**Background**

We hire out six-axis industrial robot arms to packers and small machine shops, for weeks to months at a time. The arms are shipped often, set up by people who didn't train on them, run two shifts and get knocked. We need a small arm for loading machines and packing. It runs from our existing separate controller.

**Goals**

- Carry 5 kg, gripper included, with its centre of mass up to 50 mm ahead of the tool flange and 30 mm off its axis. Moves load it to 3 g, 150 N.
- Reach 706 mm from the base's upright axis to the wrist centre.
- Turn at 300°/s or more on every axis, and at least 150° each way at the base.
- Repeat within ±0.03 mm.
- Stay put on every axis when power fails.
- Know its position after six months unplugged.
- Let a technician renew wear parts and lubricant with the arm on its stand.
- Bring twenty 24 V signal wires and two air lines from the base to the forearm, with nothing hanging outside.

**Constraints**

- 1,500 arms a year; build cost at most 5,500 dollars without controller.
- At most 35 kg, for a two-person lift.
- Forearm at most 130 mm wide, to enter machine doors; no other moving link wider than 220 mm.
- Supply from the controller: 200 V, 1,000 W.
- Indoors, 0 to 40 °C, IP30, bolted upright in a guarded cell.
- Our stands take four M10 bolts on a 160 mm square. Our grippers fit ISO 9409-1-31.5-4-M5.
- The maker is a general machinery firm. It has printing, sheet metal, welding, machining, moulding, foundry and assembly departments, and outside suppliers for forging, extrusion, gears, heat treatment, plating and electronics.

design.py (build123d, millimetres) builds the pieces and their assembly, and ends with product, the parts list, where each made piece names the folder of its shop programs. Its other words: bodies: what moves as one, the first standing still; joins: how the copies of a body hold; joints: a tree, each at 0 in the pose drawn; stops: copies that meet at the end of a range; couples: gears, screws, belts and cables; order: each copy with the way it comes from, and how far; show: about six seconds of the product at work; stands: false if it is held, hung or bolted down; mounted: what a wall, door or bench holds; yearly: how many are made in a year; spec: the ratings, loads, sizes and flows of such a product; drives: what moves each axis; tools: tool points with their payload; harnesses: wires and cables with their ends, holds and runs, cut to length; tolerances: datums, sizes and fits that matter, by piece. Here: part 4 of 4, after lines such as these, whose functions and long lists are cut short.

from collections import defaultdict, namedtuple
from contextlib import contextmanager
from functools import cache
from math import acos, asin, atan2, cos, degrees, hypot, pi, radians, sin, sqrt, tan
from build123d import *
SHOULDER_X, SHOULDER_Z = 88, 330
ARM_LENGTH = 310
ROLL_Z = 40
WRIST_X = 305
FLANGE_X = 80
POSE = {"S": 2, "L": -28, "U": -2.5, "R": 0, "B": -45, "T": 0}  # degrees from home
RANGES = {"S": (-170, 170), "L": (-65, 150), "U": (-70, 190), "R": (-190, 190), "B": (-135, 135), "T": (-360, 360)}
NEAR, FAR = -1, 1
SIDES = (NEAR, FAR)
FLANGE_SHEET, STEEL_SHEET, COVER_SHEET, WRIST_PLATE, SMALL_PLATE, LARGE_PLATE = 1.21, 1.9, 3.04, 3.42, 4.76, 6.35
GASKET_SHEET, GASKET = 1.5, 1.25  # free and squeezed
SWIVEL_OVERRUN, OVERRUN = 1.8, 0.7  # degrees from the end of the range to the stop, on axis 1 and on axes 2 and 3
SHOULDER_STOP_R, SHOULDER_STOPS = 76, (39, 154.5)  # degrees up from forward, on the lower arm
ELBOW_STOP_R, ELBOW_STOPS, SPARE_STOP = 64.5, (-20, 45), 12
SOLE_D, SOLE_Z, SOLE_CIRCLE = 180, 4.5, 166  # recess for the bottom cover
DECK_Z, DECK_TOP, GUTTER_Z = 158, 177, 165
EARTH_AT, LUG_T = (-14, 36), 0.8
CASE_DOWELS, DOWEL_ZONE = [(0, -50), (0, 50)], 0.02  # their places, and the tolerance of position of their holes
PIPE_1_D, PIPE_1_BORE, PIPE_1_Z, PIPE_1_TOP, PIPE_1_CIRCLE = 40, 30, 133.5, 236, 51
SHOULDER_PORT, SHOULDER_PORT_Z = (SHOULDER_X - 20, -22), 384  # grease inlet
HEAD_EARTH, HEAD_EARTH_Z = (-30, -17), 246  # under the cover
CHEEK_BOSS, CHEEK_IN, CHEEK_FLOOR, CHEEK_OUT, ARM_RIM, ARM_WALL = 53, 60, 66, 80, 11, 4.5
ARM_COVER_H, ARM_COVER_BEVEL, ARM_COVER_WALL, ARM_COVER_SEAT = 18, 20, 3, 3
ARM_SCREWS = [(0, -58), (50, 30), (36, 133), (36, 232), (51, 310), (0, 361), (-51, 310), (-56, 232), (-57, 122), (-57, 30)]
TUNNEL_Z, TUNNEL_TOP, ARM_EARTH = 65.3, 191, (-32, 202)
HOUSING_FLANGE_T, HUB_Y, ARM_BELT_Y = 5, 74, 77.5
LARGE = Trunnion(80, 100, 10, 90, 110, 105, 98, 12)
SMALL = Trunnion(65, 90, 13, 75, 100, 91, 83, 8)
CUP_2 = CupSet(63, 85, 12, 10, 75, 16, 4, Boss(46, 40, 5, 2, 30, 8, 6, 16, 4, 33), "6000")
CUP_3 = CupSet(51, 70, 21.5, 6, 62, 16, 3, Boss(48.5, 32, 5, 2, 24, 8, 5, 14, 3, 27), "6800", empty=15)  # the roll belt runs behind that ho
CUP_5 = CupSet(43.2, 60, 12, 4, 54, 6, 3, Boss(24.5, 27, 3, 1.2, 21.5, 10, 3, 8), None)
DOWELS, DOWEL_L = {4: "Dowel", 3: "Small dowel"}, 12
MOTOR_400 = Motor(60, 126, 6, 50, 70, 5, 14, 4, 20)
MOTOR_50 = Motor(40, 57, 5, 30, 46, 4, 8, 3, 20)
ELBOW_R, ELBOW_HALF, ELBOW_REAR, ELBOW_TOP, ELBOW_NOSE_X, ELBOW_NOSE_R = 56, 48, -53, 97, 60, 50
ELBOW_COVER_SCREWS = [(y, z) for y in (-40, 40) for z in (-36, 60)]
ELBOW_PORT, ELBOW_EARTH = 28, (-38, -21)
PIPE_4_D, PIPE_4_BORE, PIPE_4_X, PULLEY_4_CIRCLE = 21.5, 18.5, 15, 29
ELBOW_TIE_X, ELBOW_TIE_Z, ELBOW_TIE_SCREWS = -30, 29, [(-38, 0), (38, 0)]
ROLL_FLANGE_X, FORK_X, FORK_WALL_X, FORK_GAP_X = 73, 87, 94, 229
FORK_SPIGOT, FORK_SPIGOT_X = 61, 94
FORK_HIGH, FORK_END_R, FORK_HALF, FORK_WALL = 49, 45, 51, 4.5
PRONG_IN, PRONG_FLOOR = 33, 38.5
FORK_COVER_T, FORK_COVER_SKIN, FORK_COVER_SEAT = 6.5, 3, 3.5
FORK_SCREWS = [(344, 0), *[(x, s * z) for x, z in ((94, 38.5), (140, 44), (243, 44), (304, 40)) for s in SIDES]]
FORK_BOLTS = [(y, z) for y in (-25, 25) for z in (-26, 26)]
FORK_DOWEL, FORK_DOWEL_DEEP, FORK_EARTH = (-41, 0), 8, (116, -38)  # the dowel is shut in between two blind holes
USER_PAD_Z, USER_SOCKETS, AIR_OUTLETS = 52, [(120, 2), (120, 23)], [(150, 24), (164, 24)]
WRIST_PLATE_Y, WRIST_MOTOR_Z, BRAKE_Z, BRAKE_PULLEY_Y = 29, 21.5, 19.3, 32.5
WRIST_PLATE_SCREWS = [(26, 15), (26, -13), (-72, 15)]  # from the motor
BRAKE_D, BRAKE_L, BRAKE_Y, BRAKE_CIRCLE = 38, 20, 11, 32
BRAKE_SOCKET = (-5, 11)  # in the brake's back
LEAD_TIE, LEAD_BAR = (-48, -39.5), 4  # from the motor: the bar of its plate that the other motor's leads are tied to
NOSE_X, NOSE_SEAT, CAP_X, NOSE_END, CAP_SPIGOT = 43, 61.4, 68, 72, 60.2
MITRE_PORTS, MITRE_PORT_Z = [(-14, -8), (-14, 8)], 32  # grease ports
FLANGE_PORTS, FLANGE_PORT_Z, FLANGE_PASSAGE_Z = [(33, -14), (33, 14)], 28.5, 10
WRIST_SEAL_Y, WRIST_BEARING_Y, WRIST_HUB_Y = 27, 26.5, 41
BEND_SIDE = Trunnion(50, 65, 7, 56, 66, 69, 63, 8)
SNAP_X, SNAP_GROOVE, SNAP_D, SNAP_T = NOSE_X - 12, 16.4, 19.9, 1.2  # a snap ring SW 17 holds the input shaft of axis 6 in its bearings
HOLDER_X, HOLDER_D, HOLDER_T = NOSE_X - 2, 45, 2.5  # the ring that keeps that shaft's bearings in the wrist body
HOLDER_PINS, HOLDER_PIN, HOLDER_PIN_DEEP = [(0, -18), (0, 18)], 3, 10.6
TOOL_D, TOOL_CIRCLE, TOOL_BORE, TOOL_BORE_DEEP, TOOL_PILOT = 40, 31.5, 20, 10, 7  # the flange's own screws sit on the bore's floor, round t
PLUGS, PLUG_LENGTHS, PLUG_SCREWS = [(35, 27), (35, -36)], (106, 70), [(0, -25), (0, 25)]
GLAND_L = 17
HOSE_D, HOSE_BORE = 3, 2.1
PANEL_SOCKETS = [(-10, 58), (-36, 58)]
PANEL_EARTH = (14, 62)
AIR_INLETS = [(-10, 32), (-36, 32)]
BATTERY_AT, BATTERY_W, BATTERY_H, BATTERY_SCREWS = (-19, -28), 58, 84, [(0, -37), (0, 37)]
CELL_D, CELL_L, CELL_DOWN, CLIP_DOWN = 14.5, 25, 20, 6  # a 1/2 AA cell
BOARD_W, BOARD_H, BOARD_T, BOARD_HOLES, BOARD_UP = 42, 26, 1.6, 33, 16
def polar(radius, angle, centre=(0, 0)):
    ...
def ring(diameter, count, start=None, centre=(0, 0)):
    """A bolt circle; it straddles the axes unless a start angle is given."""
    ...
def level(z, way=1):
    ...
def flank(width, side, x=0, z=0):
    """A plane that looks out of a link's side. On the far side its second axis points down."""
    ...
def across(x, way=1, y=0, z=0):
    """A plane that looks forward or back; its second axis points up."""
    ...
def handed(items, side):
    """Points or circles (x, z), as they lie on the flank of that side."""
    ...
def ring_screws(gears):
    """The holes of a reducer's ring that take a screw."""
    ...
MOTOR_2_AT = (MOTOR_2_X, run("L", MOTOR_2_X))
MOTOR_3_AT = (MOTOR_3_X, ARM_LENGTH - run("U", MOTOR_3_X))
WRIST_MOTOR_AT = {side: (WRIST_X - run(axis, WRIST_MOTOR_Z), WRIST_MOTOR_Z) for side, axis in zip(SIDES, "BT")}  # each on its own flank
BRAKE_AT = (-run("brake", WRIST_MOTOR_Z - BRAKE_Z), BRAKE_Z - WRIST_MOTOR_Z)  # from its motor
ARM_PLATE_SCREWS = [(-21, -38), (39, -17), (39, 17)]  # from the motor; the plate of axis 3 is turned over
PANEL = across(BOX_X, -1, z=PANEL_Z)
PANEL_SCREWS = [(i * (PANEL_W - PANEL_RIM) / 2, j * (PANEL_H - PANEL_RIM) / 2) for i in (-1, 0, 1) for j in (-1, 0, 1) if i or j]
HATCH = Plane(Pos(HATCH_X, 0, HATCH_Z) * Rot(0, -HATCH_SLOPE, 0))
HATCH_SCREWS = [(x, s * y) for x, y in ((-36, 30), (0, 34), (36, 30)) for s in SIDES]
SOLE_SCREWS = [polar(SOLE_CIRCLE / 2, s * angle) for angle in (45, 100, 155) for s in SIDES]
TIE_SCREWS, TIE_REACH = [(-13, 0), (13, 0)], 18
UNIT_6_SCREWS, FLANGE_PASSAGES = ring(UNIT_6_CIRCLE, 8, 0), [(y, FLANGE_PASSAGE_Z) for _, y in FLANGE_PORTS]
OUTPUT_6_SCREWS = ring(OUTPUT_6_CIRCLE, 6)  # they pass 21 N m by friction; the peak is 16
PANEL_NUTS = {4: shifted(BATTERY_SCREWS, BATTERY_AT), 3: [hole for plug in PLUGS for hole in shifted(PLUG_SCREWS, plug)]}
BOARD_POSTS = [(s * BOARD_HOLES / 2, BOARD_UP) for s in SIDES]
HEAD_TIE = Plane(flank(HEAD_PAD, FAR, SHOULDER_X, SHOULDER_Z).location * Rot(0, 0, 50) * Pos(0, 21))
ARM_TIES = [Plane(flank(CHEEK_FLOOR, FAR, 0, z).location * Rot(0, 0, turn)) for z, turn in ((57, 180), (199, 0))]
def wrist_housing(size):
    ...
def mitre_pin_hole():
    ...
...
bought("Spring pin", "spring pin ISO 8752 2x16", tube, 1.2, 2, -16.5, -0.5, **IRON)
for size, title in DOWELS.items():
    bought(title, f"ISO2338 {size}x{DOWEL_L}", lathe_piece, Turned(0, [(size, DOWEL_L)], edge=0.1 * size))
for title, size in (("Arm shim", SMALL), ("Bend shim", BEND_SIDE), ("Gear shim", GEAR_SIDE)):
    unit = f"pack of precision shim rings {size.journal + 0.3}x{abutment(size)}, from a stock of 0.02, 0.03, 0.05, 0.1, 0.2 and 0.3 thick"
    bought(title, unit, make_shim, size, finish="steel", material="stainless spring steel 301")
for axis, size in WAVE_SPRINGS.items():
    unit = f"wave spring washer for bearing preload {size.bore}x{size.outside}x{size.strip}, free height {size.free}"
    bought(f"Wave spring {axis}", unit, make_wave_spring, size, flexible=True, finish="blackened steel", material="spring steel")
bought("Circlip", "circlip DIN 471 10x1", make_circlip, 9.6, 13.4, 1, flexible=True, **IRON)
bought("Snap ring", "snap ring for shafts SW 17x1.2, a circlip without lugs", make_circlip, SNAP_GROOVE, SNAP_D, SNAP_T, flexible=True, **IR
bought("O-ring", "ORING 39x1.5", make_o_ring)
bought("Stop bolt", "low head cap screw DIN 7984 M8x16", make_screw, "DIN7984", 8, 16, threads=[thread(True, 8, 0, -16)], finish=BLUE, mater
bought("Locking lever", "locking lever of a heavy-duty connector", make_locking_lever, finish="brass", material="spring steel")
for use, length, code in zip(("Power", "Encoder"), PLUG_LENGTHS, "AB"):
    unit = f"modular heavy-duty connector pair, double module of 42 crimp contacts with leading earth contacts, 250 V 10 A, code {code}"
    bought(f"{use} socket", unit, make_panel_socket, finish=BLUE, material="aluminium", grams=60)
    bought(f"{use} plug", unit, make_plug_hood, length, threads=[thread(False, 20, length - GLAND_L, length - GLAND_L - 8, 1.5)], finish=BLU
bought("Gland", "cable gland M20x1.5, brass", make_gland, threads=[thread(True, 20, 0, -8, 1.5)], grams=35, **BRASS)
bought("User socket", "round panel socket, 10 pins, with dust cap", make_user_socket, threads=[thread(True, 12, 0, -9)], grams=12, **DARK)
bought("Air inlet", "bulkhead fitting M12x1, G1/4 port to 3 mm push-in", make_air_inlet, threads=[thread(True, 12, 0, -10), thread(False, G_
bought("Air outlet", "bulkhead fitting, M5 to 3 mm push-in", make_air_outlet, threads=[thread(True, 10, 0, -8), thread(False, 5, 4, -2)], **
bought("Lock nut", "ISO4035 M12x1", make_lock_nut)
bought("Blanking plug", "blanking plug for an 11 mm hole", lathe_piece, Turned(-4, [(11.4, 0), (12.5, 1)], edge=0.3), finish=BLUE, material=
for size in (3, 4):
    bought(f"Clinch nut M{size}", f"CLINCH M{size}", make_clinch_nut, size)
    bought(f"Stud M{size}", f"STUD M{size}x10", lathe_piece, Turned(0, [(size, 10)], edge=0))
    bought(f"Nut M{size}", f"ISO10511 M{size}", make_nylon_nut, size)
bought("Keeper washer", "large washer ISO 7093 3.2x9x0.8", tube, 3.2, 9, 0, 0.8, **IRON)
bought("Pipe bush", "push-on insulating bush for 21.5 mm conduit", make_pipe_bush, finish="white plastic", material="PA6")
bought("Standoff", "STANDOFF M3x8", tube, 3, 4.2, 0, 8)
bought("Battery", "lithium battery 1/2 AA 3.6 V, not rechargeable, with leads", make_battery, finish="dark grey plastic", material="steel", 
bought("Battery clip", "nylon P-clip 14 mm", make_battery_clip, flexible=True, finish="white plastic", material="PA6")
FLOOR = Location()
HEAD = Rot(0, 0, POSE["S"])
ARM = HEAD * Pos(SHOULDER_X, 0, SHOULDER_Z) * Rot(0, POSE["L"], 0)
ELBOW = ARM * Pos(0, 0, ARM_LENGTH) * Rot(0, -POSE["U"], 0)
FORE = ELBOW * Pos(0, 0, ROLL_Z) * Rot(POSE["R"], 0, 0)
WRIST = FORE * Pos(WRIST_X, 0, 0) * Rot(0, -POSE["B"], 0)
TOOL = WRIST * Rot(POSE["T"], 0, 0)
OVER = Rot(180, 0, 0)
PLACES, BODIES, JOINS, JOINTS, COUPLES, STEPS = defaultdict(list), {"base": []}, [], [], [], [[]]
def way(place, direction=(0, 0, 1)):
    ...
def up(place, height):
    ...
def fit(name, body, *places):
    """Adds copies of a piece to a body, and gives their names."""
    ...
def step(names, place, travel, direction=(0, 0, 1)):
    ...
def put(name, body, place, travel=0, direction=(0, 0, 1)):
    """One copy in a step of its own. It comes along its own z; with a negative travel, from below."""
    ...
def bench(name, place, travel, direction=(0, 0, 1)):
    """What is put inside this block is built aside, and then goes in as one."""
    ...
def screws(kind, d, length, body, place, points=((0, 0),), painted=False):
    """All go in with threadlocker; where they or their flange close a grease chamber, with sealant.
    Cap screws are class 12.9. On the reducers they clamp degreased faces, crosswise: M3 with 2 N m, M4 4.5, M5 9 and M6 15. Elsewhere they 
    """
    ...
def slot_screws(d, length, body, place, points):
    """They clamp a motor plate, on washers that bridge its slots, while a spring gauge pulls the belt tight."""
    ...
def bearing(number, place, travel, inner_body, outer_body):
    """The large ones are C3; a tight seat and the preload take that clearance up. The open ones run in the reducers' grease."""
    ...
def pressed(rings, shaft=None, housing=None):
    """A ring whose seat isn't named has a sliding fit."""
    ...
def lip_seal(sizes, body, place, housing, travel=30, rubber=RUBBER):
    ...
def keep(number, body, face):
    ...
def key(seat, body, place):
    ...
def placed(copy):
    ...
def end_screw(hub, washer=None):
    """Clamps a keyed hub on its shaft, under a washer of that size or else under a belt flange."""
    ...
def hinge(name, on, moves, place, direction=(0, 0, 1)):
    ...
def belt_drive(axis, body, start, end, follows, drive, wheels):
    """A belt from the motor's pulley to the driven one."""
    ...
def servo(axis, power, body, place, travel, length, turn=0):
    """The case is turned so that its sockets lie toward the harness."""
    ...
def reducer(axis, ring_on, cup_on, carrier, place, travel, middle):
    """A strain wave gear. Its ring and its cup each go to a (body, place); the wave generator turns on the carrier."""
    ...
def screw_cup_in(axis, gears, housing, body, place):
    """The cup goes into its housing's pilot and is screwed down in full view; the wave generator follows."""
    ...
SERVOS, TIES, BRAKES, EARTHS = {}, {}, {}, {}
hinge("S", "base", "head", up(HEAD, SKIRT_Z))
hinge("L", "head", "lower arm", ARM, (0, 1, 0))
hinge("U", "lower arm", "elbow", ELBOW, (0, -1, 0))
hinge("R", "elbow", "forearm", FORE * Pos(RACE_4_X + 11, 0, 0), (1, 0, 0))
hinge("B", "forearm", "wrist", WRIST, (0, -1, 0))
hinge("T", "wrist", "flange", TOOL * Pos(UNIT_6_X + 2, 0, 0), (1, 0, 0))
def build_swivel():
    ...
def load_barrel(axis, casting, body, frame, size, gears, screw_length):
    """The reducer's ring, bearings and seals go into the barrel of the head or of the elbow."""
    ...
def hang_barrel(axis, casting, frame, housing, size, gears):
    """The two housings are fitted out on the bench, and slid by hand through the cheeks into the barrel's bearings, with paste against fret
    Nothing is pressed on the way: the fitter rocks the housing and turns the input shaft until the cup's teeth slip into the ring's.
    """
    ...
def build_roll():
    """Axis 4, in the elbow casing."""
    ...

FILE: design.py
def build_arm():
    shoulder, elbow = HEAD * Pos(SHOULDER_X, 0, SHOULDER_Z), up(ARM, ARM_LENGTH)
    TIES["head"] = put("Tie plate", "head", HEAD * HEAD_TIE.location)
    STEPS[-1][-1]["path"] = [way(HEAD * HEAD_TIE.location, move) for move in ((0, 0, 3), (0, -25, 0), (0, 0, 60))]
    screws("Button", 4, 8, "head", up(HEAD * HEAD_TIE.location, STEEL_SHEET), TIE_SCREWS)
    EARTHS["head"], = screws("Button", 4, 6, "head", up(HEAD, HEAD_EARTH_Z + LUG_T), [HEAD_EARTH])
    load_barrel("L", "Head-1", "head", shoulder, LARGE, CUP_2, 16)
    screws("Plug", 5, 5, "head", up(HEAD, SHOULDER_PORT_Z), [SHOULDER_PORT])
    with bench("lower arm", ARM, 200):
        put("Lower arm", "lower arm", ARM)
        screws("Cap", 8, 16, "lower arm", ARM * flank(-CHEEK_IN, NEAR).location, [polar(SHOULDER_STOP_R, angle) for angle in SHOULDER_STOPS], painted=True)
        cheek = elbow * flank(-CHEEK_IN, FAR).location  # the near cheek's inner face
        step(fit("Stop bolt", "lower arm", *(cheek * Pos(polar(ELBOW_STOP_R, -angle)) for angle in ELBOW_STOPS)), cheek, 20)
    hang_barrel("L", "Head-1", ARM, "Shoulder housing", LARGE, CUP_2)
    with bench("elbow", ARM, 180):
        put("Elbow casing", "elbow", ELBOW)
        build_roll()
        load_barrel("U", "Elbow casing-1", "elbow", ELBOW, SMALL, CUP_3, 12)
        screws("Plug", 5, 5, "elbow", ELBOW * level(-ELBOW_R, -1).location, [(0, ELBOW_PORT)])
    hang_barrel("U", "Elbow casing-1", elbow, "Elbow housing", SMALL, CUP_3)
    floor = ARM * flank(CHEEK_FLOOR, NEAR).location
    for axis, power, joint, at, frame in (("L", "400 W", "Shoulder", MOTOR_2_AT, ARM), ("U", "200 W", "Elbow", MOTOR_3_AT, elbow)):
        motor, hub = floor * Pos(at), frame * flank(HUB_Y, NEAR).location
        with bench(f"{joint.lower()} motor", floor, 160):
            put("Arm motor plate", "lower arm", motor if axis == "L" else up(motor, LARGE_PLATE) * OVER)
            servo(axis, power, "lower arm", motor, -25, 12, 90 * (axis == "L"))
        slot_screws(4, 14, "lower arm", up(motor, LARGE_PLATE), handed(ARM_PLATE_SCREWS, NEAR if axis == "L" else FAR))
        small = put(f"{joint} motor pulley", f"{axis} rotor", up(motor, MOTOR_400.shoulder), 25)
        large = put(f"{joint} pulley", f"{axis} input", hub, 25)
        belt_drive(axis, "lower arm", up(motor, ARM_BELT_Y - CHEEK_FLOOR), hub, f"{axis} rotor", f"{axis} input", [small, large])
        end_screw(small, 40 if axis == "L" else 30)
        end_screw(large, 20)
    for name, tie in zip(("shoulder", "upper"), ARM_TIES):
        TIES[name] = put("Tie plate", "lower arm", ARM * tie.location, 25)
        screws("Button", 4, 8, "lower arm", up(ARM * tie.location, STEEL_SHEET), TIE_SCREWS)
    EARTHS["arm"], = screws("Button", 4, 6, "lower arm", ARM * flank(CHEEK_FLOOR + LUG_T, FAR, *ARM_EARTH).location)
    EARTHS["elbow"], = screws("Button", 4, 6, "elbow", ELBOW * across(ELBOW_REAR - LUG_T, -1).location, [ELBOW_EARTH])
    bar = ELBOW * across(ELBOW_REAR, -1, z=ELBOW_TIE_Z).location * Rot(0, 0, 180)
    TIES["elbow"] = put("Elbow bracket", "elbow", up(bar, STEEL_SHEET) * Rot(0, 180, 0), -40)
    screws("Button", 4, 8, "elbow", up(bar, STEEL_SHEET), ELBOW_TIE_SCREWS)


def pinned_mitre(body, place, shaft):
    gear = put("Mitre gear", body, place, -20)
    pin = put("Spring pin", body, place * mitre_pin_hole().plane.location, 20)
    JOINS.extend([[pin, gear, "press"], [pin, shaft, "press"]])
    return gear

def build_wrist():
    ahead, tool = WRIST * across(0).location, TOOL * across(0).location
    near, far = (WRIST * flank(0, side).location for side in SIDES)
    near_prong, far_prong = (FORE * flank(0, side, WRIST_X).location for side in SIDES)
    with bench("wrist", FORE, 100, (1, 0, 0)):
        body = put("Wrist body", "wrist", WRIST)
        JOINS.extend([put(DOWELS[HOLDER_PIN], "wrist", ahead * Pos(*point, HOLDER_X - HOLDER_PIN_DEEP), 15), body, "press"] for point in HOLDER_PINS)
        with bench("T cartridge", ahead, 45):  # pressed in by a sleeve that passes the cam and bears on the holder's rim, and so on the outer rings
            wave = reducer("T", None, ("flange", tool), "wrist", ahead, 20, NOSE_X - 7)
            put("Bearing holder", "wrist", ahead, -40)
            for x in (NOSE_X - 7, SNAP_X):  # pressed on while the bare wave generator stands on the anvil with its hub
                pressed(bearing("6803", up(ahead, x), -35, "T input", "wrist"), wave, body)
            JOINS.append([put("Snap ring", "T input", up(ahead, SNAP_X - SNAP_T), -30), wave, "snap"])
            driven = pinned_mitre("T input", ahead, wave)
        step(fit("Circular spline T", "wrist", ahead) + fit("Flexspline T", "flange", tool), ahead, 20)  # slid over the cam by hand, while the shaft is turned
        sleeve = put("Nose", "wrist", ahead, 30)
        screws("Cap", 3, 25, "wrist", up(ahead, NOSE_SEAT), UNIT_6_SCREWS)
        put("Tool flange", "flange", tool, 20)
        screws("Cap", 3, 10, "flange", up(tool, FLANGE_X - TOOL_BORE_DEEP), OUTPUT_6_SCREWS)
        with bench("nose cap", ahead, 25):
            cap = put("Nose cap", "wrist", ahead)
            lip_seal((TOOL_D, 47, 4), "wrist", up(ahead, NOSE_END - 6), cap, -15)
        JOINS.append([cap, sleeve, "press"])
        put("Circular spline B", "wrist", near, 30)
        screws("Cap", 3, 10, "wrist", up(near, CUP_5.ring_y + CUP_5.ring_t), ring_screws(CUP_5))
        for place, number in ((near, "6810"), (far, "6809")):
            pressed(bearing(number, up(place, WRIST_BEARING_Y - 7), 25, "forearm", "wrist"), housing=body)
            lip_seal((BEND_SIDE.land, BEND_SIDE.seal, 5), "wrist", up(place, WRIST_SEAL_Y), body)
        for height, points in ((MITRE_PORT_Z, MITRE_PORTS), (FLANGE_PORT_Z, FLANGE_PORTS)):
            screws("Button", 5, 6, "wrist", up(WRIST, height), points)
    with bench("B cartridge", near_prong, 50):
        housing = put("Bend housing", "forearm", near_prong)
        lip_seal((10, 14, 3), "forearm", up(near_prong, WRIST_HUB_Y - 15), housing)
        wave = screw_cup_in("B", CUP_5, wrist_housing(BEND_SIDE)[0], "forearm", near_prong)
        for number, y in (("688", WRIST_HUB_Y - 12), ("608", WRIST_HUB_Y - 7)):
            pressed(bearing(number, up(near_prong, y), 30, "B input", "forearm"), wave, housing)
        keep("608", "forearm", up(near_prong, WRIST_HUB_Y))
        key(cup_wave(CUP_5)[1][1], "B input", near_prong)
        put("Bend shim", "forearm", up(near_prong, WRIST_BEARING_Y), -20)
    with bench("cross shaft", far, 55):
        housing = put("Gear housing", "forearm", far_prong)
        put("Gear shim", "forearm", up(far_prong, WRIST_BEARING_Y), -20)
        lip_seal((20, 30, 4), "forearm", up(far_prong, WRIST_HUB_Y - 19.5), housing, -15)
        pairs = [bearing("6903", up(far_prong, y), 25, "T shaft", "forearm") for y in (WRIST_HUB_Y - 14, WRIST_HUB_Y - 7)]
        keep("6903", "forearm", up(far_prong, WRIST_HUB_Y))
        shaft = put("Cross shaft", "T shaft", far, -40)
        driver = pinned_mitre("T shaft", far, shaft)
        key(cross_shaft()[1][1], "T shaft", far)
    for pair in pairs:
        pressed(pair, shaft, housing)
    for prong in (near_prong, far_prong):
        screws("Button", 3, 8, "forearm", up(prong, WRIST_HUB_Y), ring(BEND_SIDE.circle, BEND_SIDE.screws))
    hinge("T shaft", "wrist", "T shaft", up(far, WRIST_HUB_Y - 7))
    COUPLES.append({"follows": "T shaft", "drive": "T input", "ratio": -1, "between": [driver, driven]})
    return near_prong, far


def build_forearm():
    rear = FORE * across(0).location
    put("Fork", "forearm", FORE, 40, (1, 0, 0))
    screws("Cap", 6, 16, "forearm", up(rear, FORK_WALL_X), FORK_BOLTS)
    STEPS[-1][-1]["travel"] = FORK_GAP_X
    EARTHS["fork"], = screws("Button", 4, 6, "forearm", FORE * flank(PRONG_FLOOR + LUG_T, NEAR, *FORK_EARTH).location)
    plugs = step(fit("Blanking plug", "forearm", *(rear * Pos(*point, FORK_GAP_X) for point in FORK_BOLTS)), rear, 8)
    JOINS.extend([plug, "Fork-1", "press"] for plug in plugs)
    for side, axis, shaft, hub in zip(SIDES, "BT", ("B input", "T shaft"), build_wrist()):
        motor = FORE * flank(WRIST_PLATE_Y, side).location * Pos(WRIST_MOTOR_AT[side])
        brake, spindle = motor * Pos(*BRAKE_AT, -WRIST_PLATE_Y), f"{axis} brake"
        with bench(f"{axis} drive", motor, 90):
            housing = put("Brake housing", "forearm", brake)
            with bench(f"{axis} brake shaft", brake, 45):  # pressed in by its bearing's outer ring; the second bearing follows, by both rings at once
                pin = put("Brake shaft", spindle, brake)
                pairs = [bearing("6000", up(brake, WRIST_PLATE_Y - 8), -35, spindle, "forearm")]
            pairs.append(bearing("6000", up(brake, BRAKE_Y), -25, spindle, "forearm"))
            JOINS.append([put("Circlip", spindle, up(brake, BRAKE_Y - 1), -20), pin, "snap"])
            for seat in brake_shaft()[1][1:]:
                key(seat, spindle, brake)
            BRAKES[axis] = step(fit("Brake", "forearm", brake) + fit("Brake disc", spindle, brake), brake, -25)[0]
            screws("Cap", 2.5, 25, "forearm", up(brake, BRAKE_Y - BRAKE_L) * OVER, ring(BRAKE_CIRCLE, 3))
            TIES["T leads" if axis == "B" else "B leads"] = put("Wrist motor plate", "forearm", motor, 20)
            screws("Button", 3, 8, "forearm", up(brake, WRIST_PLATE_Y + WRIST_PLATE), ring(BRAKE_CIRCLE, 3, 0))
            servo(axis, "50 W", "forearm", motor, -30, 10, 180)
        for pair in pairs:
            pressed(pair, pin, housing)
        hinge(spindle, "forearm", spindle, up(brake, BRAKE_Y + 9))
        screws("Button", 4, 10, "forearm", up(motor, WRIST_PLATE), WRIST_PLATE_SCREWS)
        braked, twin = put("Wrist pulley", spindle, up(brake, BRAKE_PULLEY_Y), 25), f"Twin pulley-{SIDES.index(side) + 1}"
        belt_drive("brake", "forearm", up(motor, BRAKE_PULLEY_Y + 2.5 - WRIST_PLATE_Y), brake, spindle, f"{axis} rotor", [braked, twin])
        put("Twin pulley", f"{axis} rotor", up(motor, MOTOR_50.shoulder), 25)
        driven = put("Bend pulley" if axis == "B" else "Wrist pulley", shaft, up(hub, WRIST_HUB_Y), 25)
        belt_drive(axis, "forearm", up(motor, WRIST_HUB_Y + 2.75 - WRIST_PLATE_Y), hub, f"{axis} rotor", shaft, [twin, driven])
        COUPLES[-2:] = reversed(COUPLES[-2:])
        for copy in (braked, twin, driven):
            end_screw(copy)
    for point in USER_SOCKETS:
        put("User socket", "forearm", FORE * Pos(*point, USER_PAD_Z), 20)
    for point in AIR_OUTLETS:
        put("Air outlet", "forearm", FORE * Pos(*point, USER_PAD_Z), 20)


def clinched(name, place, travel, sheet):
    JOINS.append([put(name, "base", place, travel), sheet, "press"])  # self-clinching: the sheet flows into a groove of the shank


def close_up():
    """Rear panel and covers."""
    seat = PANEL.location
    face = up(seat, GASKET + STEEL_SHEET)
    put("Panel gasket", "base", seat, 20)
    with bench("panel", seat, 40):
        plate = put("Panel", "base", up(seat, GASKET))
        for screw, points in PANEL_NUTS.items():
            for point in points:
                clinched(f"Clinch nut M{screw}", seat * Pos(*point, GASKET) * OVER, 10, plate)
        stud = face * Pos(PANEL_EARTH) * OVER
        clinched("Stud M4", stud, -15, plate)
        put("Nut M4", "base", up(stud, STEEL_SHEET + LUG_T), 15)
        for name, points in (("Air inlet", AIR_INLETS), ("User socket", PANEL_SOCKETS)):
            for point in points:
                put(name, "base", face * Pos(point), 25)
                put("Lock nut", "base", seat * Pos(*point, GASKET) * OVER, 25)
        for use, point in zip(("Power", "Encoder"), PLUGS):
            put(f"{use} socket", "base", face * Pos(point), 25)
            screws("Cap", 3, 6, "base", face * Pos(*point, 3), PLUG_SCREWS)
    screws("Button", 4, 10, "base", face, PANEL_SCREWS)
    lid = face * Pos(BATTERY_AT)
    inward = lid * Rot(0, 180, 0)
    with bench("battery", seat, 40):
        plate = put("Battery plate", "base", lid)
        for point in BOARD_POSTS:
            clinched("Standoff", inward * Pos(*point, -STEEL_SHEET), -15, plate)
        clinched("Stud M3", inward * Pos(0, -CLIP_DOWN, -STEEL_SHEET), -15, plate)
        board = inward * Pos(0, BOARD_UP, 8 - STEEL_SHEET)
        put("Battery board", "base", board, 15)
        screws("Cap", 3, 6, "base", board * Pos(0, -BOARD_UP, BOARD_T), BOARD_POSTS)
        clip = put("Battery clip", "base", inward * Pos(0, -CLIP_DOWN), 20)
        JOINS.append([clip, put("Battery", "base", inward * Pos(0, -CELL_DOWN, CELL_D / 2 + 1.3) * Rot(0, 90, 0), 30), "clamp"])
        put("Nut M3", "base", inward * Pos(0, -CLIP_DOWN, 2.4), 15)
    screws("Button", 4, 6, "base", up(lid, STEEL_SHEET), BATTERY_SCREWS)
    sole = level(SOLE_Z, -1).location
    put("Bottom cover", "base", sole, 20)
    screws("Button", 4, 8, "base", up(sole, STEEL_SHEET), SOLE_SCREWS)
    hatch = HEAD * HATCH.location
    put("Head gasket", "head", hatch, 15)
    put("Head cover", "head", up(hatch, GASKET), 15)
    screws("Button", 4, 10, "head", up(hatch, GASKET + COVER_SHEET), HATCH_SCREWS)
    for side, name in zip(SIDES, ("Near arm cover", "Far arm cover")):
        cheek, prong = ARM * flank(CHEEK_OUT, side).location, FORE * flank(FORK_HALF, side).location
        put(name, "lower arm", cheek, 30)
        screws("Button", 5, 10, "lower arm", up(cheek, ARM_COVER_SEAT), handed(ARM_SCREWS, side))
        put("Fork cover", "forearm", prong, 20)
        screws("Button", 4, 10, "forearm", up(prong, FORK_COVER_SEAT), FORK_SCREWS)
    back = ELBOW * across(ELBOW_REAR, -1).location
    put("Elbow cover", "elbow", back, 50)
    screws("Button", 4, 10, "elbow", up(back, 4), ELBOW_COVER_SCREWS)
    for use, point, length in zip(("Power", "Encoder"), PLUGS, PLUG_LENGTHS):
        put(f"{use} plug", "base", face * Pos(point), 30)
        JOINS.append([put("Locking lever", "base", face * Pos(point)), f"{use} socket-1", "snap"])
        STEPS[-1][-1]["path"] = [way(face, move) for move in ((0, 7, 0), (0, 0, length))]
        put("Gland", "base", face * Pos(*point, length - GLAND_L), 20)


build_swivel()
build_arm()
build_forearm()
close_up()


# ---------------------------------------------------------------- harness
# The controller stands in a cabinet of its own; all rails but the battery's come in through the two rear plugs.
#   Motors, 200 V: one servo amplifier each, through the power plug. Axes 1 and 2 take 2.6 A (8.5 A peak), axis 3 1.5 A (5.3 A),
#     axes 4 to 6 0.7 A (2.1 A). The amplifiers limit the current, behind the controller's breaker.
#   Earth: the panel and each casting that holds 200 V wires has an AWG18 wire of its own, of 0.035 ohm at most. So has each motor, of its phases' size.
#   Brakes, 24 V: one output each, through the power plug, 0.3 A at most. They close when the 24 V is off.
#     At each start the controller turns every motor against its closed brake, and so finds a worn brake or a broken brake belt.
#   Encoders, 5 V, 0.15 A each: two supply wires and a screened twisted pair for the serial data, through the encoder plug.
#     Each screen's drain wire has a contact at both ends: the encoder's frame earth, and the controller's.
#   Encoder backup, 3.6 V, 20 uA each: from the lithium battery, through the battery board.
#   User wiring, 24 V, 0.5 A a wire: two sockets of ten wires, and two air hoses, from the rear panel to the top of the forearm.
#   The two-channel emergency stop is the controller's: it opens the amplifiers' contactors and the brakes' supply.

WIRE_SIZES = {"S": (22, 2.6), "L": (22, 2.6), "U": (24, 1.5), "R": (26, 0.7), "B": (26, 0.7), "T": (26, 0.7)}  # AWG, amps
USER_COLOURS = ("brown", "red", "orange", "yellow", "green", "blue", "violet", "grey", "white", "black")
ENDS, HOLDS, RUNS, WIRES, CABLES, LEADS = {}, {}, [], [], [], []


def spots(frame, *points):
    return [(frame * Pos(point)).position for point in points]


def end(name, copy, by, at, out=(0, 0, -1), row=(0, 1, 0), pins=(), **more):
    """A wire end, given in the frame of the copy that it sits on."""
    place = placed(copy)[1] * Pos(at)
    contacts = {"pins": {str(k): point for k, point in enumerate(spots(place, *pins), 1)}} if pins else {}
    ENDS[name] = {"on": copy, "by": by, "at": place.position, "out": way(place, out), "row": way(place, row), **contacts, **more}


def hold(name, frame, at, along):
    HOLDS[name] = {**({"tie": TIES[name]} if name in TIES else {}), "at": spots(frame, at)[0], "along": way(frame, along)}


def lay(start, length, finish, *points):
    RUNS.append([start, length, *points, finish])


def cross(start, length, finish, *points):
    """Over a joint the wires lie loose in a greased braid, so that they wind round each other, and none of them rubs on metal."""
    RUNS.append({"via": [start, length, *points, finish], "cover": "braid"})


def plug_pair(name, plug, at, out, length, points, wires):
    """Puts an inline pair, behind a fork cover, between the trunk and a unit that comes with leads. Their housing goes on once the unit is in."""
    unit, title = ENDS.pop(name), f"{name.capitalize()} lead"
    ENDS[name] = {"body": "forearm", "by": plug, "at": spots(FORE, at)[0], "out": way(FORE, out), "row": way(FORE), "keyed": "marked sleeve", "mates": f"{title}.plug"}
    half = {**ENDS[name], "out": -ENDS[name]["out"], "mates": f"Arm.{name}", "fitted_in_place": True}
    LEADS.append({"name": title, "after": "Air outlet-2", "ends": {"unit": unit, "plug": half}, "runs": [["unit", length, *spots(FORE, *points), "plug"]],
                  "wires": [[net, f"unit.{pin}", f"plug.{pin}", *size] for pin, (net, _, _, *size) in enumerate(wires, 1)]})


def connect():
    for name, socket in (("power", "Power socket-1"), ("signals", "Encoder socket-1")):
        end(name, socket, "solder", (0, 0, -10), pins=[p.position for p in GridLocations(4.4, 4.2, 6, 7)])
    end("panel earth", "Stud M4-1", "ring M4", (0, 0, STEEL_SHEET), (0, 1, 0), (0, 0, 1))
    for name, angle in (("base", 180), ("head", 100), ("arm", 60), ("elbow", 90), ("fork", 90)):
        end(f"{name} earth", EARTHS[name], "ring M4", (0, 0, -LUG_T), polar(1, angle), (0, 0, 1))
    for pin, name in enumerate(("panel", *EARTHS), 37):
        WIRES.append(["PE", f"power.{pin}", f"{name} earth.1", "AWG18 PTFE flex green-yellow"])
    ENDS["backup"] = {"board": "Battery board-1", "ref": "J3"}
    for k, (axis, (gauge, amps)) in enumerate(WIRE_SIZES.items()):
        (motor, _), frame = SERVOS[axis]
        for use, plug, mouth in zip(("motor", "encoder"), ("Micro-Fit 2x3", "DF11 2x4"), motor_sockets(frame)):
            end(f"{axis} {use}", motor, plug, mouth, keyed="marked sleeve")
        brake = [f"{axis} brake.1", f"{axis} brake.2"] if axis in BRAKES else [f"{axis} motor.5", f"{axis} motor.6"]
        cores = [(f"{axis}_U", "red", amps), (f"{axis}_V", "white", amps), (f"{axis}_W", "blue", amps), ("PE", "green-yellow", 0),
                 (f"{axis}_BRAKE+", "brown", 0.3), (f"{axis}_BRAKE-", "black", 0.3)]
        for pin, ((net, colour, load), to) in enumerate(zip(cores, [f"{axis} motor.{n}" for n in range(1, 5)] + brake), 6 * k + 1):
            WIRES.append([net, f"power.{pin}", to, f"AWG{26 if to in brake else gauge} PTFE flex {colour}", load])
        if axis in BRAKES:
            end(f"{axis} brake", BRAKES[axis], "JST PA 2", (*BRAKE_SOCKET, BRAKE_Y - BRAKE_L), row=(1, 0, 0), keyed="marked sleeve")
        pair = [(f"{axis}_DATA+", "blue", 0.02), (f"{axis}_DATA-", "white", 0.02), (f"{axis}_SCREEN", "green", 0)]
        CABLES.append({"kind": "2x0.05 twisted-pair screened robot cable with drain wire", "d": 1.6, "from": "signals", "to": f"{axis} encoder",
                       "cores": [[net, str(7 * k + n), str(n), colour, load] for n, (net, colour, load) in enumerate(pair, 1)]})
        feeds = [("+5V", f"signals.{7 * k + 4}", "red", 0.15), ("0V", f"signals.{7 * k + 5}", "black", 0.15),
                 ("BAT-", f"backup.{2 * k + 1}", "grey", 0.001), ("BAT+", f"backup.{2 * k + 2}", "orange", 0.001)]
        WIRES.extend([net, source, f"{axis} encoder.{n}", f"AWG28 PTFE flex {colour}", load] for n, (net, source, colour, load) in enumerate(feeds, 4))
    for n in (1, 2):
        end(f"user in {n}", f"User socket-{n + 2}", "solder", (0, 0, -9), pins=ring(7.5, 8) + ring(2.5, 2))
        end(f"user out {n}", f"User socket-{n}", "lead", (0, 0, -9), pins=ring(7.5, 8) + ring(2.5, 2))
        WIRES.extend([f"USER{n}_{pin}", f"user in {n}.{pin}", f"user out {n}.{pin}", f"AWG28 PTFE flex {colour}", 0.5] for pin, colour in enumerate(USER_COLOURS, 1))
        x = 98 + 9 * n
        plug_pair(f"user out {n}", "DF11 2x5", (x, 34, 12), (0, -1, 0), 104 - 22 * n, [(x + 4, 36, 30), (x, 47, 21)], WIRES[-10:])
        end(f"air in {n}", f"Air inlet-{n}", "fitting", (0, 0, -16))
        end(f"air out {n}", f"Air outlet-{n}", "fitting", (0, 0, -12))
        CABLES.append({"kind": f"PU hose {HOSE_D}x{HOSE_BORE}", "d": HOSE_D, "from": f"air in {n}", "to": f"air out {n}"})


def route():
    """The trunk is tied on both sides of each joint, and crosses it along its axis."""
    tongue = (0, TIE_REACH, STEEL_SHEET + 7.3)
    hold("foot", FLOOR, (-44, 0, 28), (1, 0, 0))
    hold("base", FLOOR, (-9.6, 0, 64), (0, 0, 1))
    hold("head", HEAD * HEAD_TIE.location, tongue, (0, -1, 0))
    hold("shoulder", ARM * ARM_TIES[0].location, tongue, (0, 1, 0))
    hold("cheek", ARM, (0, 75, 122), (0, 0, 1))
    hold("upper", ARM * ARM_TIES[1].location, tongue, (0, -1, 0))
    hold("elbow", ELBOW, (ELBOW_TIE_X, 0, ELBOW_TIE_Z - 19), (-1, 0, 0))
    hold("forearm", FORE, (FORK_SPIGOT_X + 14, 0, -3.5), (1, 0, 0))
    for name in ("B leads", "T leads"):
        hold(name, placed(TIES[name])[1], (*LEAD_TIE, WRIST_PLATE + 2), (1, 0, 0))
    RUNS.append({"via": ["power", 130, (-74, -22, 80), "foot"], "cover": "sleeve"})  # the battery is changed beside these wires
    lay("power", 120, "base earth", (-70, -42, 116))
    lay("power", 70, "panel earth", (-92, -18, 110))
    lay("signals", 90, "foot")
    lay("backup", 110, "foot", (-76, 14, 55))
    lay("user in 1", 150, "foot", (-80, 0, 135), (-70, 0, 70))
    lay("user in 2", 150, "foot", (-80, 26, 135), (-70, 12, 70))
    lay("air in 1", 125, "foot", (-70, 6, 80))
    lay("air in 2", 130, "foot", (-70, 22, 80))
    lay("foot", 85, "S motor", (15, -9, 9))
    lay("foot", 90, "S encoder", (12, 9, 7))
    lay("foot", 56, "base")
    cross("base", 325, "head", (0, 0, PIPE_1_Z), (0, 0, PIPE_1_TOP), *spots(HEAD, (18, 7, 272)))
    lay("head", 135, "head earth", *spots(HEAD, (26, 24, 280), (-14, 27, 253)))
    cross("head", 310, "shoulder", *spots(ARM, (0, 48, 0), (0, 84, 38)))
    lay("shoulder", 70, "L motor", *spots(ARM, (-6, 74, 100)))
    lay("shoulder", 66, "L encoder", *spots(ARM, (-3, 74, 100)))
    lay("shoulder", 48, "cheek")
    lay("cheek", 70, "U motor")
    lay("cheek", 60, "U encoder")
    lay("cheek", 75, "arm earth")
    lay("cheek", 60, "upper")
    # This run is tied with the elbow at 60 degrees, mid-range, so that axis 3 twists it by 500 degrees a metre at most.
    cross("upper", 260, "elbow", *spots(ARM, (0, 85, ARM_LENGTH - 40)), *spots(ELBOW, (2, 48, 4), (-8, 8, 11)))
    lay("elbow", 111, "R motor", *spots(ELBOW, (-70, 6, 8), (-90, 12, -12)))
    lay("elbow", 111, "R encoder", *spots(ELBOW, (-70, 3, 7), (-91, 0, -12)))
    lay("elbow", 85, "elbow earth", *spots(ELBOW, (-60, 14, 12), (-60, 35, 10)))
    # Axis 4 twists this run by 600 degrees a metre. The hoses bear 670, the screened pairs 1250, the wires 2000 and more.
    cross("elbow", 318, "forearm", *spots(ELBOW, (-58, -12, 8), (-78, -30, 16), (-88, -20, 35), (-74, -3, ROLL_Z + 3), (-45, 0, ROLL_Z + 2), (PIPE_4_X - 7, 0, ROLL_Z), (FORK_X, 0, ROLL_Z)))
    lay("forearm", 60, "fork earth", *spots(FORE, (116, -22, -6)))
    for axis, s, (to_tie, to_motor, to_encoder, to_brake) in (("B", 1, (60, 50, 55, 65)), ("T", -1, (60, 35, 37, 55))):  # none is long enough to reach a belt
        RUNS.append({"via": ["forearm", to_tie, *spots(FORE, (122, s * 20, s * 9)), f"{axis} leads"], "cover": "sleeve"})  # over the plate's edge
        lay(f"{axis} leads", to_motor, f"{axis} motor")
        lay(f"{axis} leads", to_encoder, f"{axis} encoder")
        lay("forearm", to_brake, f"{axis} brake", *spots(FORE, (124, s * 17, s * 16)))
    for n, (x, y) in enumerate(AIR_OUTLETS, 1):
        lay("forearm", 45, f"user out {n}")
        lay("forearm", 65 + 12 * n, f"air out {n}", *spots(FORE, (x - 16, y - 4, 9)))


connect()
route()
HARNESSES = [
    {"name": "Arm", "after": "Air outlet-2", "ends": ENDS, "holds": HOLDS, "runs": RUNS, "wires": WIRES, "cables": CABLES},
    *LEADS,
    {"name": "Battery lead", "after": "Battery-1",
     "ends": {"cell": {"on": "Battery-1", "by": "lead", "at": up(PLACES["Battery"][0], -CELL_L / 2).position, "out": -way(PLACES["Battery"][0])},
              "board": {"board": "Battery board-1", "ref": "J1"}},
     "runs": [["cell", 50, "board"]],
     "wires": [["CELL1", "cell.1", "board.1", "AWG26 red", 0.001], ["BAT-", "cell.2", "board.2", "AWG26 black", 0.001]]}]


def copies(name):
    shape = SHAPES[name]()
    return [place * shape for place in PLACES[name]]


if __name__ == "__main__":
    assembly = Compound(children=[
        *copies("Base"),  # Base
        *copies("Head"),  # Head
        *copies("Swivel pipe"),  # Swivel pipe
        *copies("Wheel"),  # Wheel
        *copies("Gear case"),  # Gear case
        *copies("Pinion"),  # Pinion
        *copies("Base bracket"),  # Base bracket
        *copies("Tie plate"),  # Tie plate
        *copies("Lower arm"),  # Lower arm
        *copies("Shoulder housing"),  # Shoulder housing
        *copies("Cable housing"),  # Cable housing
        *copies("Collar"),  # Collar
        *copies("Elbow casing"),  # Elbow casing
        *copies("Roll pulley"),  # Roll pulley
        *copies("Roll motor plate"),  # Roll motor plate
        *copies("Roll motor pulley"),  # Roll motor pulley
        *copies("Roll cover"),  # Roll cover
        *copies("Roll flange"),  # Roll flange
        *copies("Roll pipe"),  # Roll pipe
        *copies("Fork bracket"),  # Fork bracket
        *copies("Elbow housing"),  # Elbow housing
        *copies("Arm motor plate"),  # Arm motor plate
        *copies("Shoulder motor pulley"),  # Shoulder motor pulley
        *copies("Shoulder pulley"),  # Shoulder pulley
        *copies("Elbow motor pulley"),  # Elbow motor pulley
        *copies("Elbow pulley"),  # Elbow pulley
        *copies("Elbow bracket"),  # Elbow bracket
        *copies("Fork"),  # Fork
        *copies("Wrist body"),  # Wrist body
        *copies("Bearing holder"),  # Bearing holder
        *copies("Nose"),  # Nose
        *copies("Tool flange"),  # Tool flange
        *copies("Nose cap"),  # Nose cap
        *copies("Bend housing"),  # Bend housing
        *copies("Gear housing"),  # Gear housing
        *copies("Cross shaft"),  # Cross shaft
        *copies("Brake housing"),  # Brake housing
        *copies("Brake shaft"),  # Brake shaft
        *copies("Wrist motor plate"),  # Wrist motor plate
        *copies("Wrist pulley"),  # Wrist pulley
        *copies("Twin pulley"),  # Twin pulley
        *copies("Bend pulley"),  # Bend pulley
        *copies("Belt flange"),  # Belt flange
        *copies("Panel gasket"),  # Panel gasket
        *copies("Panel"),  # Panel
        *copies("Battery plate"),  # Battery plate
        *copies("Battery board"),  # Battery board
        *copies("Bottom cover"),  # Bottom cover
        *copies("Head gasket"),  # Head gasket
        *copies("Head cover"),  # Head cover
        *copies("Near arm cover"),  # Near arm cover
        *copies("Fork cover"),  # Fork cover
        *copies("Far arm cover"),  # Far arm cover
        *copies("Elbow cover"),  # Elbow cover
        *copies("Air inlet"),  # Air inlet

        *copies("Air outlet"),  # Air outlet
        *copies("Arm shim"),  # Arm shim
        *copies("Battery"),  # Battery
        *copies("Battery clip"),  # Battery clip
        *copies("Bearing 6000 inner"),  # Bearing 6000 inner
        *copies("Bearing 6000 outer"),  # Bearing 6000 outer
        *copies("Bearing 608 inner"),  # Bearing 608 inner
        *copies("Bearing 608 outer"),  # Bearing 608 outer
        *copies("Bearing 6800 inner"),  # Bearing 6800 inner
        *copies("Bearing 6800 outer"),  # Bearing 6800 outer
        *copies("Bearing 6803 inner"),  # Bearing 6803 inner
        *copies("Bearing 6803 outer"),  # Bearing 6803 outer
        *copies("Bearing 6806 inner"),  # Bearing 6806 inner
        *copies("Bearing 6806 outer"),  # Bearing 6806 outer
        *copies("Bearing 6808 inner"),  # Bearing 6808 inner
        *copies("Bearing 6808 outer"),  # Bearing 6808 outer
        *copies("Bearing 6809 inner"),  # Bearing 6809 inner
        *copies("Bearing 6809 outer"),  # Bearing 6809 outer
        *copies("Bearing 6810 inner"),  # Bearing 6810 inner
        *copies("Bearing 6810 outer"),  # Bearing 6810 outer
        *copies("Bearing 6811 inner"),  # Bearing 6811 inner
        *copies("Bearing 6811 outer"),  # Bearing 6811 outer
        *copies("Bearing 6816 inner"),  # Bearing 6816 inner
        *copies("Bearing 6816 outer"),  # Bearing 6816 outer
        *copies("Bearing 688 inner"),  # Bearing 688 inner
        *copies("Bearing 688 outer"),  # Bearing 688 outer
        *copies("Bearing 6903 inner"),  # Bearing 6903 inner
        *copies("Bearing 6903 outer"),  # Bearing 6903 outer
        *copies("Bearing 6913 inner"),  # Bearing 6913 inner
        *copies("Bearing 6913 outer"),  # Bearing 6913 outer
        *copies("Belt 150"),  # Belt 150
        *copies("Belt 219"),  # Belt 219
        *copies("Belt 285"),  # Belt 285
        *copies("Belt 300"),  # Belt 300
        *copies("Belt 305"),  # Belt 305
        *copies("Belt 390"),  # Belt 390
        *copies("Bend shim"),  # Bend shim
        *copies("Blanking plug"),  # Blanking plug
        *copies("Brake"),  # Brake
        *copies("Brake disc"),  # Brake disc
        *copies("Button screw M3x6"),  # Button screw M3x6
        *copies("Button screw M3x8"),  # Button screw M3x8
        *copies("Button screw M4x10"),  # Button screw M4x10
        *copies("Button screw M4x6"),  # Button screw M4x6
        *copies("Button screw M4x8"),  # Button screw M4x8
        *copies("Button screw M5x10"),  # Button screw M5x10
        *copies("Button screw M5x6"),  # Button screw M5x6
        *copies("Cap screw M2.5x25"),  # Cap screw M2.5x25
        *copies("Cap screw M3x10"),  # Cap screw M3x10
        *copies("Cap screw M3x12"),  # Cap screw M3x12
        *copies("Cap screw M3x16"),  # Cap screw M3x16
        *copies("Cap screw M3x25"),  # Cap screw M3x25
        *copies("Cap screw M3x6"),  # Cap screw M3x6
        *copies("Cap screw M3x8"),  # Cap screw M3x8
        *copies("Cap screw M4x10"),  # Cap screw M4x10
        *copies("Cap screw M4x12"),  # Cap screw M4x12
        *copies("Cap screw M4x16"),  # Cap screw M4x16
        *copies("Cap screw M5x12"),  # Cap screw M5x12
        *copies("Cap screw M5x14"),  # Cap screw M5x14
        *copies("Cap screw M5x16"),  # Cap screw M5x16
        *copies("Cap screw M5x30"),  # Cap screw M5x30
        *copies("Cap screw M5x40"),  # Cap screw M5x40
        *copies("Cap screw M6x16"),  # Cap screw M6x16
        *copies("Cap screw M8x16"),  # Cap screw M8x16
        *copies("Cap screw with washer M3x12"),  # Cap screw with washer M3x12
        *copies("Cap screw with washer M4x14"),  # Cap screw with washer M4x14
        *copies("Circlip"),  # Circlip
        *copies("Circular spline B"),  # Circular spline B
        *copies("Circular spline L"),  # Circular spline L
        *copies("Circular spline R"),  # Circular spline R
        *copies("Circular spline S"),  # Circular spline S
        *copies("Circular spline T"),  # Circular spline T
        *copies("Circular spline U"),  # Circular spline U
        *copies("Clinch nut M3"),  # Clinch nut M3
        *copies("Clinch nut M4"),  # Clinch nut M4
        *copies("Dowel"),  # Dowel
        *copies("Encoder plug"),  # Encoder plug
        *copies("Encoder socket"),  # Encoder socket
        *copies("Flexspline B"),  # Flexspline B
        *copies("Flexspline L"),  # Flexspline L
        *copies("Flexspline R"),  # Flexspline R
        *copies("Flexspline S"),  # Flexspline S
        *copies("Flexspline T"),  # Flexspline T
        *copies("Flexspline U"),  # Flexspline U
        *copies("Gear shim"),  # Gear shim
        *copies("Gland"),  # Gland
        *copies("Keeper washer"),  # Keeper washer
        *copies("Key 2x2x6"),  # Key 2x2x6
        *copies("Key 3x3x10"),  # Key 3x3x10
        *copies("Lip seal 10x14x3"),  # Lip seal 10x14x3
        *copies("Lip seal 12x16x3"),  # Lip seal 12x16x3
        *copies("Lip seal 20x30x4"),  # Lip seal 20x30x4
        *copies("Lip seal 25x35x6"),  # Lip seal 25x35x6
        *copies("Lip seal 30x37x4"),  # Lip seal 30x37x4
        *copies("Lip seal 40x47x4"),  # Lip seal 40x47x4
        *copies("Lip seal 40x52x8"),  # Lip seal 40x52x8
        *copies("Lip seal 56x66x5"),  # Lip seal 56x66x5
        *copies("Lip seal 75x100x7"),  # Lip seal 75x100x7
        *copies("Lip seal 90x110x7"),  # Lip seal 90x110x7
        *copies("Lock nut"),  # Lock nut
        *copies("Locking lever"),  # Locking lever
        *copies("Mitre gear"),  # Mitre gear
        *copies("Motor 200 W"),  # Motor 200 W
        *copies("Motor 400 W"),  # Motor 400 W
        *copies("Motor 50 W"),  # Motor 50 W
        *copies("Motor 50 W braked"),  # Motor 50 W braked
        *copies("Nut M3"),  # Nut M3
        *copies("Nut M4"),  # Nut M4
        *copies("O-ring"),  # O-ring
        *copies("Pipe bush"),  # Pipe bush
        *copies("Plug screw M5x5"),  # Plug screw M5x5
        *copies("Power plug"),  # Power plug
        *copies("Power socket"),  # Power socket
        *copies("Rotor 200 W"),  # Rotor 200 W
        *copies("Rotor 400 W"),  # Rotor 400 W
        *copies("Rotor 50 W"),  # Rotor 50 W
        *copies("Rotor 50 W braked"),  # Rotor 50 W braked
        *copies("Small dowel"),  # Small dowel
        *copies("Snap ring"),  # Snap ring
        *copies("Spring pin"),  # Spring pin
        *copies("Standoff"),  # Standoff
        *copies("Stop bolt"),  # Stop bolt
        *copies("Stud M3"),  # Stud M3
        *copies("Stud M4"),  # Stud M4
        *copies("User socket"),  # User socket
        *copies("Washer M3x15"),  # Washer M3x15
        *copies("Washer M4x20"),  # Washer M4x20
        *copies("Washer M4x30"),  # Washer M4x30
        *copies("Washer M5x20"),  # Washer M5x20
        *copies("Washer M5x40"),  # Washer M5x40
        *copies("Wave generator B"),  # Wave generator B
        *copies("Wave generator L"),  # Wave generator L
        *copies("Wave generator R"),  # Wave generator R
        *copies("Wave generator S"),  # Wave generator S
        *copies("Wave generator T"),  # Wave generator T
        *copies("Wave generator U"),  # Wave generator U
        *copies("Wave spring R"),  # Wave spring R
        *copies("Wave spring S"),  # Wave spring S
    ])

# Overall ratios 95.6, 101, 85.8, 78.5, 77 and 50. Rated and peak torque: the motor's x ratio x 0.7, and no more than the reducer bears.
# The speeds take 6000 rpm at most. The controller keeps each range, and narrows those of axes 2 and 3 where links would meet.
DRIVES = {"S": (85, 216, 376), "L": (87, 204, 350), "U": (38, 96, 400), "R": (8.7, 26, 450), "B": (8.6, 25, 450), "T": (5.6, 16, 720)}

product = {
    "name": "Six-axis industrial robot arm, 5 kg, 706 mm",
    "yearly": 1500,
    "pieces": {name: piece for name, piece in PIECES.items() if name in PLACES},
    "bodies": BODIES,
    "joins": JOINS,
    "joints": JOINTS,
    "couples": COUPLES,
    "stops": [{"joint": axis, "at": limit + side * over - POSE[axis], "between": [copy, casting]}
              for axis, over, casting, heads in (("S", SWIVEL_OVERRUN, "Base-1", ["Cap screw M8x16-1"] * 2), ("L", OVERRUN, "Head-1", ["Cap screw M8x16-3", "Cap screw M8x16-2"]),
                                                 ("U", OVERRUN, "Elbow casing-1", ["Stop bolt-2", "Stop bolt-1"]))
              for side, limit, copy in zip(SIDES, RANGES[axis], heads)],
    "drives": [{"joint": axis, "by": SERVOS[axis][0], "rated": rated, "peak": peak, "speed": speed, "brake": True, **({"with": "B"} if axis == "T" else {})}
               for axis, (rated, peak, speed) in DRIVES.items()],
    "tools": [{"on": "Tool flange-1", "at": (TOOL * Pos(FLANGE_X, 0, 0)).position, "payload_kg": 5}],
    "tolerances": {piece: {"features": [{"at": [x, y, z], "size": "H7", "position": DOWEL_ZONE} for x, y in CASE_DOWELS]}
                   for piece, z in (("Base", DECK_Z + 3), ("Gear case", DECK_Z - 3))},
    "order": STEPS[0],
    "harnesses": HARNESSES,
    "show": [
        {"move": {"S": -60, "L": 45, "U": 10, "B": -30}, "seconds": 1.2},
        {"move": {"S": -60, "L": 78, "U": 8, "B": 0}, "seconds": 0.7},
        {"move": {"S": -30, "L": 35, "U": 25, "R": 90, "B": -15, "T": 180}, "seconds": 1.1},
        {"move": {"S": 115, "L": 45, "U": 10, "R": 180, "B": 120, "T": 360}, "seconds": 1.4},
        {"move": {"S": 115, "L": 72, "U": 25, "R": 180, "B": 113, "T": 360}, "seconds": 0.7},
        {"move": {"S": 0, "L": 0, "U": 0, "R": 0, "B": 0, "T": 0}, "seconds": 1.4}],
    "stands": False,  # it is bolted down, inside a guarded cell
    "mounted": ["Base-1"],
    "spec": {"grams": 30000, "volts": 200, "watts": 1000, "ip": 30, "mates": [["Tool flange-1", "PCD 31.5"], ["Base-1", "holes 160"]],
             "loads": [{"on": "Tool flange-1", "newtons": 150, "way": [0, 0, -1]}]},  # the payload at 3 g
}
